**Kick-off: dimmable LED filament globe bulb with E27 screw cap**

Our lighting retailers want a clear globe bulb for open pendants and bare holders in homes and cafés. It should look like an old filament lamp: glowing lines visible from every side, and nothing outside but clear glass and a metal cap. We expect to sell 500,000 a year.

**Fit**
- Globe 85 to 105 mm across, so that it fills the usual shade rings but still passes them. Length at most 155 mm. Mass at most 70 g, for light pendants.
- E27 cap to IEC 60061: right-hand round thread, pitch 3.629 mm, radius 1.025 mm, crest 26.05 to 26.45 mm, root at most 24.26 mm, full thread to 22 mm from the contact's tip. Cap 27 mm long. Centre contact 9 to 10 mm across, at least 3.5 mm below the shell.

**Light and supply**
- At least 320 lm at 230 V, 2700 K.
- At most 5 W at 230 V, with or without a dimmer.
- Rated 220 to 240 V, 50 Hz; it must live with 207 to 253 V.
- Works on LED-rated phase-cut dimmers, leading and trailing edge.
- Stroboscopic measure (SVM) at most 0.4.

**Duty**
- Dry rooms, air up to 40 °C, alight all evening. No driver chip above 125 °C at any supply or dimmer setting above.
- IEC 62560 cap tests: 120 N pushed on the centre contact, 3 N·m between glass and cap.
- Carton drops: allow 50 g on everything inside the glass.

**Cost:** works cost at most €1.20.

**Shop:** we are a general lamp maker with presses, moulding, turning, die casting, cold heading, wire forming, plating, glass sealing and electronics assembly. Glassworks, LED makers, and chemical and component houses supply us.

## Design

Heights are measured from the tip of the centre contact.

**1. The globe: 95 mm, thin glass**

Of the common bulb sizes, 80 mm is too small and 125 mm too large. A 95 mm globe fits, and a stock bulb avoids a new glass mould. The lamp is 138 mm long. The sphere's area is π × 95² = 28,400 mm². At a 0.55 mm wall that is about 39 g of glass; a 1 mm wall would be 71 g and break the mass limit alone.

**2. Four filaments in one string**

Rectified 230 V mains peaks at 325 V. I compare two drivers:
- *Switching driver, any number of filaments.* Efficient, but it needs a coil and a noise filter, which cost money and room.
- *Linear regulator.* Few parts, but it burns the voltage that the string doesn't use.

Four 68 V filaments in series drop 272 V. At 12 mA the surplus at the peak is 53 V, or 0.6 W. Two filaments would leave 189 V, or 2.3 W, inside the cap. So I take four filaments and the linear regulator, which also serves the cost aim.

The string takes 272 V × 12 mA = 3.3 W. At an assumed 115 lm/W that is about 375 lm.

A 4.7 µF capacitor feeds the string between peaks. Its ripple is about 12 mA × 7 ms / 4.7 µF = 18 V, so a ripple remover in series keeps this out of the light.

**3. Cooling thin filaments: sealed helium**

Each filament puts 0.82 W into a coat 30 mm long and 2 mm thick, or 4.3 kW/m². For so thin a rod the heat transfer is roughly the gas's conductivity over the diameter. Helium gives 75 W/m²K and a rise of about 60 K; air gives 13 W/m²K and over 300 K. A glued, air-filled globe therefore loses. The glass is flame-sealed and filled through an exhaust tube in the stem.

**4. A cage that enters the neck**

The filaments lean 8.5°, so the cage is narrower at the top. The lower wires make it about 27 mm across, more than the finished 23.4 mm glass seal. The bulb is therefore bought with a wide neck, which is moulded down as it is fused to the stem.

- Two leads and a link wire, all 0.4 mm, carry the lower ends. The weld is 9.4 mm from the knee. Half a filament, 0.08 g, weighs 0.039 N at 50 g and gives 59 MPa. A 0.3 mm wire would see 140 MPa, about the yield of soft steel.
- Two 0.3 mm top wires cross in a glass button, 0.7 mm apart.
- Only the leads pass the gas seal, so only they need Dumet, which expands with the glass. Link and top wires are nickel-plated steel, which is cheaper.

**5. A driver hidden in the cap**

A plastic collar between glass and cap would give room, but the brief wants only glass and metal in view. So the driver lives inside the thread. Crest 26.2 mm, root 24.0 mm and a 0.35 mm shell leave a 23.3 mm bore. A 23.1 mm liner with a 0.7 mm wall insulates the driver and takes a 21 mm board. The 8 × 9 mm capacitor and the bridge hang beneath the board.

**6. Getting the driver's heat out**

Between liner and thread the gap averages about 0.8 mm over 576 mm². Filled with air it would cost about 50 K/W; with silicone paste of 1 W/mK, about 1.4 K/W. The liner's own wall costs about 5 K/W. So paste goes on both sides of the liner, from 10 to 18 mm up. A 6 mm hole stays free in the middle for the fusible resistor's lead.

**7. The cap: aluminium, with moulded plastic**

Brass with a fused-glass insulator is the old way. Aluminium costs less but melts below the heat of fused glass, so the insulator is moulded PBT. It grips the edge of the shell's floor, and four notches stop it turning. The shell is nickel plated so that it takes solder.

**8. Torque through cement, not wires**

Cement fills the 0.85 mm gap between glass and collar, over 2.95 mm of height. At 3 N·m its shear is 2 × 3000 / (π × 23.4² × 2.95) = 1.2 MPa. The 0.55 mm glass wall there sees up to 6.8 MPa.

**Making the pieces at 500,000 a year**
- Screw shell: blanked, drawn, pierced, thread rolled, plated. This asks for one thickness and round bends.
- Insulator: moulded onto the finished shell, cored from inside to even walls.
- Liner: moulded, with draft and no undercuts.
- Centre contact: cold headed brass. The head is 2.25 shank diameters, within two blows.
- Link, top and shell wires: formed or cut from coil.
- Driver board: 1 mm FR4 made in panels, with heavy copper to spread heat.

**Bought:** bulb, stem glass, filaments with tabs, lead-in wire, fusible resistor, cement, paste and electronic parts.

**Assembly**
1. Lay leads and link in the flare tube and pinch it hot round them and the exhaust tube. Fuse on the post and push the top wires through its soft button.
2. Spot weld the filaments, minding polarity.
3. Lower the globe over the mount, fuse, pump, fill with helium and melt the exhaust tube shut.
4. Solder the resistor and shell wire to the board, and the board to the leads.
5. Mould the insulator into the shell, lay paste in the thread and press in the liner.
6. Lay paste in the liner and cement in the collar. Push the cap on, hold it to length in a jig and cure.
7. Fold the shell wire over the rim and solder it.
8. Press in the centre contact over the resistor's long lead; solder and trim. Light and dim every lamp.

**Check against the brief**

The model that follows doesn't yet have two changes called for below, the regulator's lower setting and the split resistor; both hold up its release.

| Target | Verdict |
|---|---|
| Globe, length | Met: 95 mm, 138 mm |
| Mass 70 g | Met: about 59 g |
| E27 cap | Met by shell and contact: pitch 3.629, radius 1.025, crest 26.2, root 24.0, full thread to 22 mm, cap 27 mm long, contact 9 mm across (on the lower limit) and 4.9 mm below the shell. To be tested in holders: the shell wire's fold, which stands 0.2 mm outside the crest |
| Only glass and metal in view | Missed in part: a thin line of cement and the insulator under the cap show outside; from above, the board shows through the clear neck. The retailers must be asked whether they take this |
| Glowing lines from every side | Met: four filaments stand 90° apart in clear glass, round a post only 3.5 mm thick |
| 320 lm, 2700 K | To be tested; 375 lm expected, or about 340 lm at the lower current that the chips need; filaments ordered at 2700 K |
| 5 W | To be tested; estimate 3.9 W, or 4.6 W on a trailing-edge dimmer |
| SVM 0.4 | To be tested; estimate 0.1 |
| LED dimmers | To be tested |
| 207 to 253 V | To be tested; the lamp dims at 207 V and is hottest at 253 V |
| Chips under 125 °C | **Missed**: estimate 108 °C at 253 V undimmed and 125 °C at 240 V dimmed, but 133 °C at 253 V on a trailing-edge dimmer, or on a leading-edge one turned almost fully up. The regulator must be set about a tenth below 12 mA, as the rise over 40 °C air has to fall from 93 to 85 K; the chips' heat must be worked out again at that setting |
| 120 N on the contact | To be tested: about 73 MPa in the shell's floor if centred, 118 MPa if 2.25 mm off centre. A shell of 0.3 mm sheet would see 160 MPa off centre, which is above yield on this crude count; so it is drawn from 0.35 mm sheet, for 160 × (0.3 / 0.35)² = 118 MPa |
| 3 N·m | To be tested, because of the glass |
| 50 g | To be tested; 59 MPa in the wires |
| 500,000 a year | Not shown: the processes suit it, but cycle times and the number of tools and lines must be worked out |
| €1.20 | Not costed; served by the linear driver, stock bulb, aluminium shell and steel support wires. Parts and labour must be added up before release |

**Weak spots I accept or must watch**
- A linear driver fades on low mains: about 38% less light at 207 V.
- One lamp alone won't hold an old triac dimmer that needs more than 15 mA.
- On a trailing-edge dimmer the laminate under one resistor may pass FR4's usual 130 °C. It could char and catch fire, so that resistor must be split into two, set apart; the laminate's heat must then be worked out again, and the pair takes more room on the board.
- The chips' data must be confirmed before boards are ordered.
- The liner may near 100 °C, so its nylon needs a heat-ageing check.
- The contact's 9 mm is the standard's lower limit, so its tolerance is plus only.
- The shell wire's fold stands 0.2 mm outside the thread crest near the rim. Try it in tight holders.

design.py (build123d, millimetres) builds the pieces and their assembly, and ends with product, the parts list, where each made piece names the folder of its shop programs. Its other words: bodies: what moves as one, the first standing still; joins: how the copies of a body hold; flexible: thin and springy; order: each copy with the way it comes from, and how far; show: about six seconds of the product at work; stands: false if it is held, hung or bolted down; mounted: what a wall, door or bench holds; set: formed after fitting; in_place: wound, tied or threaded where it sits; yearly: how many are made in a year; spec: the ratings, loads, sizes and flows of such a product.

FILE: design.py
"""Dimmable 4 W LED filament globe, G95, with an E27 cap. The tip of the centre contact is at z = 0."""
import math

from build123d import *


# Globe
GLOBE_D, LENGTH = 95, 138
GLASS = 0.55  # wall
SHOULDER, BELLY, THROAT = (13.3, 28.4), (17.3, 33), (21, 52)  # radius and height of the neck's corners
BELLY_R, THROAT_R = 14, 11
SEAM_Z = 29.5  # globe and stem are fused here; the blown neck is wide, and is moulded down as it is fused

# Stem
SEAL_D, SEAL_Z, SEAL_TOP = 23.4, 23.3, 26.8  # moulded seal inside the cap; its shoulder stands clear of the rim, on a bed of cement
TUBE_D, TUBE_WALL, FLARE_Z, FLARE_R, TUBE_TOP = 10, 0.9, 30, 5, 67
PRESS_T, PRESS_Z, PRESS_TOP = 6, 71, 76.5
ROD_D = 3.5  # post and exhaust tube
EXHAUST_BORE, VENT_D, VENT_Z = 2.2, 1.5, 69.5
BUTTON_D, BUTTON_H, BUTTON_Z = 6.5, 3.5, 114
TURN = -45  # of the press, and all that lines up with it, about the lamp's axis

# Four filaments in series, and their wires
FILAMENT_L, COAT_L, COAT_D = 38.5, 30, 2
TAB_W, TAB_T, TAB_L = 0.8, 0.2, 5.5
CAGE_R, CAGE_Z, LEAN = 9.7, 96.4, 8.5  # middle of a filament, and its lean
WIRE_D, WIRE_BEND, TIGHT_BEND, ARM_Z, OVERHANG = 0.4, 1.2, 0.8, 78, 0.9
PINCH_X, PINCH_Y, LOOP_Z = 2.8, 1.5, 72  # the wires in the press
LEAD_X, LEAD_Y, LEAD_Z, LEAD_DROP = -1, 3, 24, 2  # the leads leave the flare here; their crank takes up errors in the board's height
TOP_WIRE_D, TOP_WIRE_L = 0.3, 16
TOP_WIRE_GAP = 1  # the two top wires cross in the button without touching

# Screw shell: cap E27 to IEC 60061, sheet 7004-21
CREST_D, PITCH, THREAD_R, CAP_H = 26.2, 3.629, 1.025, 27
THREAD_DEPTH = 2 * THREAD_R - math.sqrt(4 * THREAD_R**2 - PITCH**2 / 4)
THREAD_Z, THREAD_START, THREAD_TURNS, RUN_OUT, CREST_LAND = 5, 20, 6, 1.5, 0.2
COLLAR_D, COLLAR_Z = 25.8, 23.5  # the full thread reaches the standard's 22
FLOOR_D, FLOOR_Z, CONE_Z, SHELL_BEND = 16.4, 4.9, 9, 1.5
SHELL_T = 0.35  # the floor carries the cap's axial test
SHELL_BORE = CREST_D - 2 * THREAD_DEPTH - 2 * SHELL_T

# Insulator and centre contact
NOSE_D, NOSE_Z, NOSE_R, FLANGE_D, LAND = 10.8, 0.6, 0.8, 15.2, 0.4
FLOOR_HOLE, BEAD_D, INSULATOR_TOP, INSULATOR_WALL = 13.2, 14.8, 6.2, 1.2  # moulded round the edge of the shell's floor
KEY_D, KEYS = 1, 4  # notches in that edge keep the insulator from turning
CONTACT_D, HEAD_H = 9, 1.2  # contact plate of the E27 cap
SHANK_D, SHANK_BORE, SHANK_TOP, WEB, LEAD_IN = 4, 2.4, 5.8, 0.6, 0.3
GRIP, PLAY = 0.04, 0.1  # interference on a diameter; clearance on a side

# Liner and driver
LINER_D, LINER_WALL, LINER_BEND, DRAFT, FUNNEL_D = 23.1, 0.7, 2, 1, 2
LINER_TOP = 21.8  # well clear of the glass
RIB_D, RIB_Z, RIBS, SQUEEZE = 1, 13, 3, 0.3  # oversize on the diameter
SEAT_W, SEAT_DEEP, SEAT_DRAFT, SEATS = 0.8, 1, 0.6, 4
BOARD_D, BOARD_T, BOARD_Z = 21, 1, 18
PADS = {"live": (-7.9, -4.1), "neutral": (-8.2, 4.1), "plus": (2.4, 8.6), "minus": (3.2, -8.2)}
CAPACITOR_AT, CAPACITOR_D, CAPACITOR_H, CAPACITOR_PITCH, CAPACITOR_HOLE = (5, 2.2), 8, 9, 3.5, 0.8  # under the board
BRIDGE_AT, BRIDGE_SIZE = (-5.4, 0), (7, 5.2, 1.6)  # under the board
LEAD_D, LEAD_HOLE, TAIL = 0.5, 0.7, 1  # resistor's leads
RESISTOR_D, RESISTOR_L, RESISTOR_TOP, RESISTOR_FOOT = 3, 7, 16, 8  # it slants between bends at these heights
HOOK_L, HOOK_BEND = 1.5, 0.3  # the shell wire is soldered to the outside of the collar, at the back
POTTING_Z, POTTING_BORE = 10, 6  # the resistor's lead passes clean through the middle

UP = (Align.CENTER, Align.CENTER, Align.MIN)
FILAMENTS = [Rot(0, 0, 90 * k - TURN) * Pos(CAGE_R, 0, CAGE_Z) * Rot(0, -LEAN, 0) for k in range(4)]
TABS = [Pos(0, 0, end * (FILAMENT_L - TAB_L) / 2) for end in (-1, 1)]
TOP_WIRES = [Rot(0, 0, -side * TURN) * Pos(0, side * (TAB_T + TOP_WIRE_D) / 2, BUTTON_Z - side * TOP_WIRE_GAP / 2) for side in (1, -1)]


def corners(sketch, *points):
    """The sketch's corners that lie nearest to these (radius, height) points."""
    return [sketch.vertices().sort_by_distance((r, z, 0))[0] for r, z in points]


def both_sides(*points):
    return [*points, *[(-r, z) for r, z in reversed(points)]]


def envelope():
    """Half section of the blown glass, from its top to the seal."""
    with BuildSketch() as outside:
        with Locations((0, LENGTH - GLOBE_D / 2)):
            Circle(GLOBE_D / 2)
        Polygon(*both_sides((SEAL_D / 2, 0), (SEAL_D / 2, SEAL_TOP), SHOULDER, BELLY, THROAT), align=None)
        fillet(corners(outside, *both_sides(BELLY)), BELLY_R)
        fillet(corners(outside, *both_sides(THROAT)), THROAT_R)
    with BuildSketch() as wall:
        add(outside.sketch)
        add(offset(outside.sketch, -GLASS, kind=Kind.INTERSECTION, mode=Mode.PRIVATE), mode=Mode.SUBTRACT)
        with Locations((0, SEAL_Z)):
            Rectangle(GLOBE_D, LENGTH, align=Align.MIN, mode=Mode.INTERSECT)
    return wall.sketch


def make_globe():
    with BuildPart() as globe:
        with BuildSketch(Plane.XZ):
            add(envelope())
        revolve()
        split(bisect_by=Plane.XY.offset(SEAM_Z))
    return globe.part


def make_stem():
    r, bore, rim = TUBE_D / 2, TUBE_D / 2 - TUBE_WALL, SEAL_D / 2 - GLASS
    with BuildPart() as stem:
        with BuildSketch(Plane.XZ) as tube:  # seal, flare and tube
            add(envelope())
            Rectangle(GLOBE_D, SEAM_Z, align=Align.MIN, mode=Mode.INTERSECT)
            Polygon((rim - TUBE_WALL / 2, SEAL_Z), (rim, SEAL_Z), (rim, SEAL_Z + TUBE_WALL), (r, FLARE_Z),
                    (r, TUBE_TOP), (bore, TUBE_TOP), (bore, FLARE_Z - TUBE_WALL / 2), align=None)
            fillet(corners(tube, (r, FLARE_Z), (bore, FLARE_Z)), FLARE_R)
            fillet(corners(tube, (SEAL_D / 2, SEAL_Z)), GLASS)
        revolve()
        with BuildSketch(Plane.XY.offset(TUBE_TOP)):  # the tube's end is pinched flat
            Circle(r)
        with BuildSketch(Plane.XY.offset(PRESS_Z)) as press:
            Ellipse(r, PRESS_T / 2)
        loft()
        extrude(press.sketch, amount=PRESS_TOP - PRESS_Z)
        fillet(stem.edges().sort_by(Axis.Z)[-1], TUBE_WALL / 2)
        with BuildSketch(Plane.XZ):  # exhaust tube, melted shut below; post and button above
            with Locations((0, (SEAL_Z + BUTTON_Z) / 2)):
                SlotOverall(BUTTON_Z - SEAL_Z, ROD_D, rotation=90)
            with Locations((0, BUTTON_Z)):
                SlotOverall(BUTTON_D, BUTTON_H)
            split(bisect_by=Plane.YZ)
        revolve()
        with Locations((0, 0, SEAL_Z + ROD_D / 2)):  # helium is filled through the exhaust tube and a vent in the press
            Cylinder(EXHAUST_BORE / 2, VENT_Z + VENT_D - SEAL_Z - ROD_D / 2, align=UP, mode=Mode.SUBTRACT)
        with Locations(Location((0, 0, VENT_Z), (90, 0, 0))):
            Cylinder(VENT_D / 2, TUBE_D, align=UP, mode=Mode.SUBTRACT)
        add([make_plus_lead(), make_minus_lead(), make_link_wire()], mode=Mode.SUBTRACT)  # the hot glass closes on the wires
        add([place * make_top_wire() for place in TOP_WIRES], mode=Mode.SUBTRACT)
    return stem.part


def make_filament():
    with BuildPart() as filament:
        with BuildSketch(Plane.XZ):
            SlotOverall(COAT_L, COAT_D, rotation=90)
            split(bisect_by=Plane.YZ)
        revolve()
        add([place * make_filament_tab() for place in TABS], mode=Mode.SUBTRACT)
    return filament.part


def make_filament_tab():
    with BuildPart() as tab:
        Box(TAB_W, TAB_T, TAB_L)
    return tab.part


def bent_wire(points, d, radius):
    with BuildPart() as wire:
        with BuildLine() as path:
            FilletPolyline(*points, radius=radius)
        with BuildSketch(Plane(points[0], z_dir=Vector(points[1]) - Vector(points[0]))):
            Circle(d / 2)
        sweep(path=path.line)
    return wire.part


def arm(x_side, y_side):
    """Tip and knee of a wire that rises from the press and lies across a filament's lower tab."""
    reach = CAGE_R + (CAGE_Z - ARM_Z) * math.tan(math.radians(LEAN))
    knee = Vector(PINCH_X, PINCH_Y, ARM_Z)
    weld = Vector(reach, -(TAB_T + WIRE_D) / 2, ARM_Z).rotate(Axis.Z, -TURN)
    tip = weld + (weld - knee).normalized() * OVERHANG
    return [(x_side * p.X, y_side * p.Y, p.Z) for p in (tip, knee)]


def lead_path(pad):
    x, y = PADS[pad]
    side = math.copysign(1, y)
    tip, knee = arm(-1, side)
    return [tip, knee, (*knee[:2], TUBE_TOP - TAIL), (LEAD_X, side * LEAD_Y, LEAD_Z), (x, y, LEAD_Z - LEAD_DROP), (x, y, BOARD_Z - TAIL)]


def link_path():
    return [*arm(1, 1), (PINCH_X, PINCH_Y, LOOP_Z), (PINCH_X, -PINCH_Y, LOOP_Z), *reversed(arm(1, -1))]


def shell_wire_path():
    """Up from the board, out over the liner, up between glass and collar, and down over the rim."""
    pad = Vector(PADS["neutral"])
    inner, outer = COLLAR_D / 2 - SHELL_T - (WIRE_D - GRIP) / 2, COLLAR_D / 2 + (WIRE_D - GRIP) / 2
    knee, top = COLLAR_Z + WIRE_D, CAP_H + HOOK_BEND + GRIP / 2  # low over the rim, clear of the glass
    section = [(pad.length, BOARD_Z - TAIL), (pad.length, knee - inner + pad.length), (inner, knee), (inner, top), (outer, top), (outer, CAP_H - HOOK_L)]
    return [tuple(pad.normalized() * r + Vector(0, 0, z)) for r, z in section]


def make_plus_lead():
    return bent_wire(lead_path("plus"), WIRE_D, WIRE_BEND)


def make_minus_lead():
    return bent_wire(lead_path("minus"), WIRE_D, WIRE_BEND)


def make_link_wire():
    return bent_wire(link_path(), WIRE_D, TIGHT_BEND)


def make_shell_wire():
    return bent_wire(shell_wire_path(), WIRE_D, HOOK_BEND)


def make_top_wire():
    with BuildPart() as wire:
        Cylinder(TOP_WIRE_D / 2, TOP_WIRE_L, rotation=(0, 90, 0))
    return wire.part


def cup(inset, wall):
    """The shell as a solid, through the (diameter, height) points of its wall: its outside, or with an inset its inside."""
    slope = math.atan2(CONE_Z - FLOOR_Z, (wall[0][0] - FLOOR_D) / 2)
    side = [(d / 2 - inset, z) for d, z in wall]
    foot = (FLOOR_D / 2 - inset * math.tan(slope / 2), FLOOR_Z + inset)
    knee = (side[0][0], CONE_Z + inset * math.tan(math.pi / 4 - slope / 2))
    with BuildPart() as body:
        with BuildSketch(Plane.XZ) as half:
            Polygon((0, foot[1]), foot, knee, *side, (0, side[-1][1]), align=None)
            fillet(corners(half, foot, knee), SHELL_BEND - inset)
        revolve()
    return body.part


def thread_groove(inset):
    """One right-hand turn of the round Edison groove, outside or with an inset inside; a narrow land stays on the crest."""
    crest, half = CREST_D / 2 - inset, (PITCH - CREST_LAND) / 2
    root_centre, crest_centre = Vector(CREST_D / 2 - THREAD_DEPTH + THREAD_R, 0), Vector(CREST_D / 2 - THREAD_R, PITCH / 2)
    flank, lip = root_centre + (crest_centre - root_centre).normalized() * (THREAD_R + inset), crest + 0.02
    with BuildPart() as groove:
        with BuildLine() as turn:
            Helix(PITCH, PITCH, crest)
        with BuildSketch(Plane.XZ):
            with BuildLine():
                ThreePointArc((flank.X, -flank.Y), (crest - THREAD_DEPTH, 0), (flank.X, flank.Y))
                for side in (1, -1):
                    RadiusArc((flank.X, side * flank.Y), (lip, side * half), -side * (THREAD_R - inset))
                Polyline((lip, half), (lip + 1, half), (lip + 1, -half), (lip, -half))
            make_face()
        sweep(path=turn.line, is_frenet=True)
    return groove.part


def threaded_cup(inset):
    """The cup with its thread, which runs out into the cone and the collar."""
    collar, groove = COLLAR_D / 2 - inset, thread_groove(inset)
    neck = COLLAR_Z + inset * math.tan(math.pi / 8)
    with BuildPart() as body:
        add(cup(inset, [(CREST_D, COLLAR_Z - RUN_OUT), (COLLAR_D - 0.4, COLLAR_Z + 0.5)]))
        for k in range(THREAD_TURNS):
            add(Pos(0, 0, THREAD_Z + k * PITCH) * Rot(0, 0, THREAD_START) * groove, mode=Mode.SUBTRACT)
        with BuildSketch(Plane.XZ):
            Polygon((0, neck - RUN_OUT), (collar - RUN_OUT, neck - RUN_OUT), (collar, neck), (collar, CAP_H), (0, CAP_H), align=None)
        revolve()
    return body.part


def floor_hole():
    with BuildSketch() as hole:
        Circle(FLOOR_HOLE / 2)
        with PolarLocations(FLOOR_HOLE / 2, KEYS):
            Circle(KEY_D / 2)
    return hole.sketch


def make_screw_shell():
    with BuildPart() as shell:
        add(threaded_cup(0))
        add(threaded_cup(SHELL_T), mode=Mode.SUBTRACT)
        extrude(floor_hole(), amount=CONE_Z, mode=Mode.SUBTRACT)
    return shell.part


def make_cement():
    bore, foot = COLLAR_D / 2 - SHELL_T, SEAL_Z + GLASS
    with BuildPart() as cement:
        with BuildSketch(Plane.XZ):  # fills the collar, and swells out between its rim and the glass
            Polygon((SEAL_D / 2, foot), (bore, foot), (bore, CAP_H), (COLLAR_D / 2, CAP_H),
                    (SHOULDER[0], CAP_H + 2 * SHELL_T), SHOULDER, (SEAL_D / 2, SEAL_TOP), align=None)
        revolve()
        add(make_shell_wire(), mode=Mode.SUBTRACT)
    return cement.part


def make_insulator():
    bore, recess, wall = (SHANK_D - GRIP) / 2, CONTACT_D / 2 + PLAY, INSULATOR_WALL
    groove, bead, sheet_top = FLOOR_HOLE / 2, BEAD_D / 2, FLOOR_Z + SHELL_T
    pocket = [(NOSE_D / 2 - wall / 2, HEAD_H + wall), (bore + wall + PLAY, HEAD_H + wall)]
    with BuildPart() as insulator:
        with BuildSketch(Plane.XZ) as half:
            Polygon((bore, HEAD_H), (recess, HEAD_H), (recess, NOSE_Z),  # seat of the contact
                    (NOSE_D / 2, NOSE_Z), (FLANGE_D / 2, FLOOR_Z - LAND), (FLANGE_D / 2, FLOOR_Z),  # nose, which bears on the shell's floor
                    (groove, FLOOR_Z), (groove, sheet_top), (bead, sheet_top), (bead - PLAY, INSULATOR_TOP),  # bead on the floor's inside
                    (groove - wall + PLAY, INSULATOR_TOP), (groove - wall, FLOOR_Z - LAND), *pocket,  # cored from inside
                    (bore + wall, INSULATOR_TOP), (bore, INSULATOR_TOP), align=None)
            fillet(corners(half, (NOSE_D / 2, NOSE_Z)), NOSE_R)
            fillet(corners(half, *pocket), wall / 3)
        revolve()
        with Locations((0, 0, FLOOR_Z)), PolarLocations(groove, KEYS):
            Cylinder(KEY_D / 2, SHELL_T, align=UP)
    return insulator.part


def contact_profile():
    """Flat head with a bevelled edge, and a hollow shank with a lead-in; the hollow ends in a funnel for the resistor's lead."""
    head, shank, bore = CONTACT_D / 2, SHANK_D / 2, SHANK_BORE / 2
    return [(0, 0), (head / 2, 0), (head, NOSE_Z), (head, HEAD_H), (shank, HEAD_H), (shank, SHANK_TOP - 2 * LEAD_IN), (shank - LEAD_IN, SHANK_TOP),
            (bore, SHANK_TOP), (bore, WEB + bore), (LEAD_HOLE / 2, WEB), (0, WEB)]


def make_centre_contact():
    with BuildPart() as contact:
        with BuildSketch(Plane.XZ):
            Polygon(*contact_profile(), align=None)
        revolve()
        Cylinder(LEAD_HOLE / 2, WEB, align=UP, mode=Mode.SUBTRACT)
    return contact.part


def liner_body(inset):
    """The liner as a solid: its outside, or with an inset its inside."""
    lean = math.tan(math.radians(DRAFT)) * (LINER_TOP - CONE_Z)
    foot, knee = (FLOOR_D / 2 - inset / 2, INSULATOR_TOP + inset), (LINER_D / 2 - inset - lean, CONE_Z + inset / 2)
    with BuildPart() as body:
        with BuildSketch(Plane.XZ) as half:
            Polygon((0, foot[1]), foot, knee, (LINER_D / 2 - inset, LINER_TOP), (0, LINER_TOP), align=None)
            fillet(corners(half, foot, knee), LINER_BEND - inset)
        revolve()
    return body.part


def make_liner():
    with BuildPart() as seats:  # the board lies on these ribs
        with BuildSketch(Plane.XY.offset(INSULATOR_TOP)):
            with PolarLocations(LINER_D / 2 - LINER_WALL, SEATS, 180 / SEATS):
                Rectangle(2 * SEAT_DEEP, SEAT_W)
        extrude(amount=BOARD_Z - INSULATOR_TOP, taper=SEAT_DRAFT)
        add(liner_body(LINER_WALL / 2), mode=Mode.INTERSECT)
    with BuildPart() as liner:
        add(liner_body(0))
        with Locations((0, 0, RIB_Z)), PolarLocations((SHELL_BORE + SQUEEZE - RIB_D) / 2, RIBS):  # round-nosed ribs bear on the thread
            Cylinder(RIB_D / 2, LINER_TOP - RIB_Z, align=UP)
            Sphere(RIB_D / 2)
        add(liner_body(LINER_WALL), mode=Mode.SUBTRACT)
        chamfer(liner.faces().sort_by(Axis.Z)[-1].inner_wires()[0].edges(), LEAD_IN)  # for the board
        add(seats.part)
        with Locations((0, 0, INSULATOR_TOP)):  # a funnel guides the resistor's lead
            Cone(FUNNEL_D / 2, FUNNEL_D / 2 + LINER_WALL / 2, LINER_WALL, align=UP, mode=Mode.SUBTRACT)
    return liner.part


def make_driver_board():
    with BuildPart() as board:
        with BuildSketch():
            Circle(BOARD_D / 2)
            with Locations(*PADS.values()):
                Circle(LEAD_HOLE / 2, mode=Mode.SUBTRACT)
            with Locations(CAPACITOR_AT), GridLocations(0, CAPACITOR_PITCH, 1, 2):
                Circle(CAPACITOR_HOLE / 2, mode=Mode.SUBTRACT)
        extrude(amount=BOARD_T)
    return board.part


def make_fusible_resistor():
    top, foot = Vector(*PADS["live"], RESISTOR_TOP), Vector(0, 0, RESISTOR_FOOT)
    with BuildPart() as resistor:
        with Locations(Plane((top + foot) / 2, z_dir=top - foot)):
            Cylinder(RESISTOR_D / 2, RESISTOR_L)
        fillet(resistor.edges().filter_by(GeomType.CIRCLE), RESISTOR_D / 4)
        add(bent_wire([(*PADS["live"], BOARD_Z + BOARD_T + TAIL), top, foot, (0, 0, 0)], LEAD_D, TIGHT_BEND))  # the lead comes long, and is trimmed at the contact's tip
    return resistor.part


def make_potting():
    down = (Align.CENTER, Align.CENTER, Align.MAX)
    with BuildPart() as potting:
        with BuildSketch(Plane.XY.offset(POTTING_Z)):  # paste on both sides of the liner's wall leads the board's heat to the shell
            Circle(CREST_D / 2)
            Circle(POTTING_BORE / 2, mode=Mode.SUBTRACT)
        extrude(amount=BOARD_Z - POTTING_Z)
        add(Rot(0, 0, -TURN) * threaded_cup(SHELL_T), mode=Mode.INTERSECT)  # it fills the thread, well below the collar's cement
        with Locations((*CAPACITOR_AT, BOARD_Z)):  # it closes round the parts
            Cylinder(CAPACITOR_D / 2, CAPACITOR_H, align=down, mode=Mode.SUBTRACT)
        with Locations((*BRIDGE_AT, BOARD_Z)):
            Box(*BRIDGE_SIZE, align=down, mode=Mode.SUBTRACT)
        add([make_liner(), make_fusible_resistor(), make_shell_wire(), make_plus_lead(), make_minus_lead()], mode=Mode.SUBTRACT)
    return potting.part


if __name__ == "__main__":
    turned = Rot(0, 0, TURN)
    filament, tab, top_wire = make_filament(), make_filament_tab(), make_top_wire()
    assembly = Compound(children=[
        turned * make_stem(),  # Stem-1
        Location() * make_globe(),  # Globe-1
        turned * make_plus_lead(),  # Plus lead-1
        turned * make_minus_lead(),  # Minus lead-1
        turned * make_link_wire(),  # Link wire-1
        *[turned * place * top_wire for place in TOP_WIRES],  # Top wire
        *[turned * place * filament for place in FILAMENTS],  # LED filament
        *[turned * place * end * tab for place in FILAMENTS for end in TABS],  # Filament tab
        Location() * make_screw_shell(),  # Screw shell-1
        turned * make_cement(),  # Cement-1
        Location() * make_insulator(),  # Insulator-1
        Location() * make_centre_contact(),  # Centre contact-1
        turned * make_liner(),  # Liner-1
        turned * Pos(0, 0, BOARD_Z) * make_driver_board(),  # Driver board-1
        turned * make_fusible_resistor(),  # Fusible resistor-1
        turned * make_shell_wire(),  # Shell wire-1
        turned * make_potting(),  # Potting-1
    ])

LED = "LED filament 38 mm, 68 V 15 mA 1 W, 2700 K"
MOUNT_WIRE = {"material": "steel DC01", "finish": "nickel"}  # supports and links: they don't pass through the gas seal
LEAD_WIRE = {"bought": "three-part lead-in wire 0.4 mm: nickel, 10 mm of Dumet in the press, copper", "material": "nickel, Dumet and copper", "finish": "nickel", "grams": 0.09}  # bought straight and bent on the stem
WELDS = {"Plus lead-1": [3], "Top wire-2": [4, 8], "Link wire-1": [7, 1], "Top wire-1": [2, 6], "Minus lead-1": [5]}  # tabs, in the order of the current; each filament is entered at its anode
product = {
    "name": "Dimmable LED filament globe bulb, G95, E27, 4 W",
    "yearly": 500000,

    "pieces": {
        "Globe": {"bought": "blown glass bulb shell G95, clear", "material": "soda-lime glass", "finish": "clear", "grams": 40},
        "Stem": {"bought": "glass flare stem 10 mm with exhaust tube and post", "material": "soda-lime glass", "finish": "clear", "grams": 7},  # bought as tube and rod, then flared and pinched hot round the wires
        "LED filament": {"bought": LED, "material": "ceramic in phosphor coat", "finish": "#fdc56e plastic", "grams": 0.14},
        "Filament tab": {"bought": LED, "material": "steel, nickel-plated", "finish": "nickel", "grams": 0.01},  # comes fast in its filament
        "Plus lead": LEAD_WIRE,
        "Minus lead": LEAD_WIRE,
        "Link wire": {"folder": "link_wire", **MOUNT_WIRE},
        "Top wire": {"folder": "top_wire", **MOUNT_WIRE},
        "Screw shell": {"folder": "screw_shell", "material": "aluminium 3003-H14", "finish": "nickel"},
        "Cement": {"bought": "lamp capping cement, heat-curing resin paste", "material": "resin", "finish": "#b5ad66 plastic", "grams": 0.5},
        "Insulator": {"folder": "insulator", "material": "PBT-GF30 V0", "finish": "white plastic"},
        "Centre contact": {"folder": "centre_contact", "material": "brass C260", "finish": "nickel"},
        "Liner": {"folder": "liner", "material": "PA6 V0", "finish": "white plastic", "flexible": True},
        "Driver board": {"folder": "driver_board", "material": "FR4", "finish": "white plastic"},
        "Fusible resistor": {"bought": "fusible wire-wound resistor 220 ohm 0.5 W 250 V, sleeved", "material": "ceramic, tinned copper leads", "finish": "dark grey paint", "grams": 0.25},
        "Shell wire": {"folder": "shell_wire", "material": "copper", "finish": "tin", "set": True},  # its end is folded over the rim once the cap is on
        "Potting": {"bought": "thermally conductive silicone paste, self-curing, 1 W/mK, V0", "material": "silicone", "finish": "white plastic", "grams": 4.3},
    },
    "bodies": {"lamp": []},
    "joins": [
        ["Globe-1", "Stem-1", "weld"],  # glass fused to glass in a flame
        *[[wire, "Stem-1", "crimp"] for wire in WELDS],  # sealed into the hot glass
        *[[wire, f"Filament tab-{n}", "weld"] for wire, tabs in WELDS.items() for n in tabs],  # spot welds
        *[[lead, "Driver board-1", "solder"] for lead in ("Plus lead-1", "Minus lead-1", "Fusible resistor-1", "Shell wire-1")],
        ["Fusible resistor-1", "Centre contact-1", "solder"],
        ["Shell wire-1", "Screw shell-1", "solder"],  # on the nickel, outside and clear of the cement
        ["Liner-1", "Screw shell-1", "press"],  # sprung in on its ribs; the board lies on its seats
        ["Potting-1", "Liner-1", "glue"],
        ["Potting-1", "Screw shell-1", "glue"],
        ["Potting-1", "Driver board-1", "glue"],
        ["Insulator-1", "Screw shell-1", "overmould"],
        ["Centre contact-1", "Insulator-1", "press"],  # the shank is rolled with a knurl and drawn plain
        ["Cement-1", "Stem-1", "glue"],
        ["Cement-1", "Screw shell-1", "glue"],
    ],
    "order": [
        {"put": ["Stem-1"]},
        {"put": ["Plus lead-1", "Minus lead-1", "Link wire-1"], "in_place": "threaded"},  # laid into the open flare tube, which is then pinched shut on them
        {"put": ["Top wire-1"], "from": [1, 0, 0], "travel": 15},  # through the button while it is soft
        {"put": ["Top wire-2"], "from": [0, 1, 0], "travel": 15},
        *[{"put": [f"LED filament-{k + 1}", f"Filament tab-{2 * k + 1}", f"Filament tab-{2 * k + 2}"], "from": way, "travel": 20}
          for k, way in enumerate(([1, 0, 0], [0, 1, 0], [-1, 0, 0], [0, -1, 0]))],
        {"put": ["Globe-1"], "from": [0, 0, 1], "travel": 95},  # then fused, pumped out and filled; the exhaust tube is open until then
        {"group": "driver", "steps": [
            {"put": ["Driver board-1"]},
            {"put": ["Fusible resistor-1"], "from": [0, 0, -1], "travel": 5},
            {"put": ["Shell wire-1"], "from": [0, 0, 1], "travel": 12}]},
        {"put": ["@driver"], "from": [0, 0, -1], "travel": 10},
        {"group": "cap", "steps": [
            {"put": ["Screw shell-1"]},
            {"put": ["Insulator-1"], "from": [0, 0, -1], "travel": 5},  # moulded in
            {"put": ["Liner-1"], "from": [0, 0, 1], "travel": 25}]},
        {"put": ["@cap"], "from": [0, 0, -1], "travel": 30},  # a jig holds it to the lamp's length
        {"put": ["Cement-1", "Potting-1"], "in_place": "poured"},  # laid in the thread before the liner goes in, in liner and collar before the cap goes on, and cured now
        {"put": ["Centre contact-1"], "from": [0, 0, -1], "travel": 8},
    ],
    "show": [{"light": False, "seconds": 1}, {"light": True, "seconds": 2}, {"light": False, "seconds": 1}, {"light": True, "seconds": 2}],
    "stands": False,
    "mounted": ["Screw shell-1"],
    "spec": {"size": [GLOBE_D, GLOBE_D, LENGTH], "grams": 59, "volts": 230, "watts": 4, "ip": 20, "mates": [["Screw shell-1", "E27"]],
             "loads": [{"on": "Centre contact-1", "newtons": 120, "way": [0, 0, 1], "at": [CONTACT_D / 4, 0, 0]}]},  # the cap's axial test of IEC 62560
}
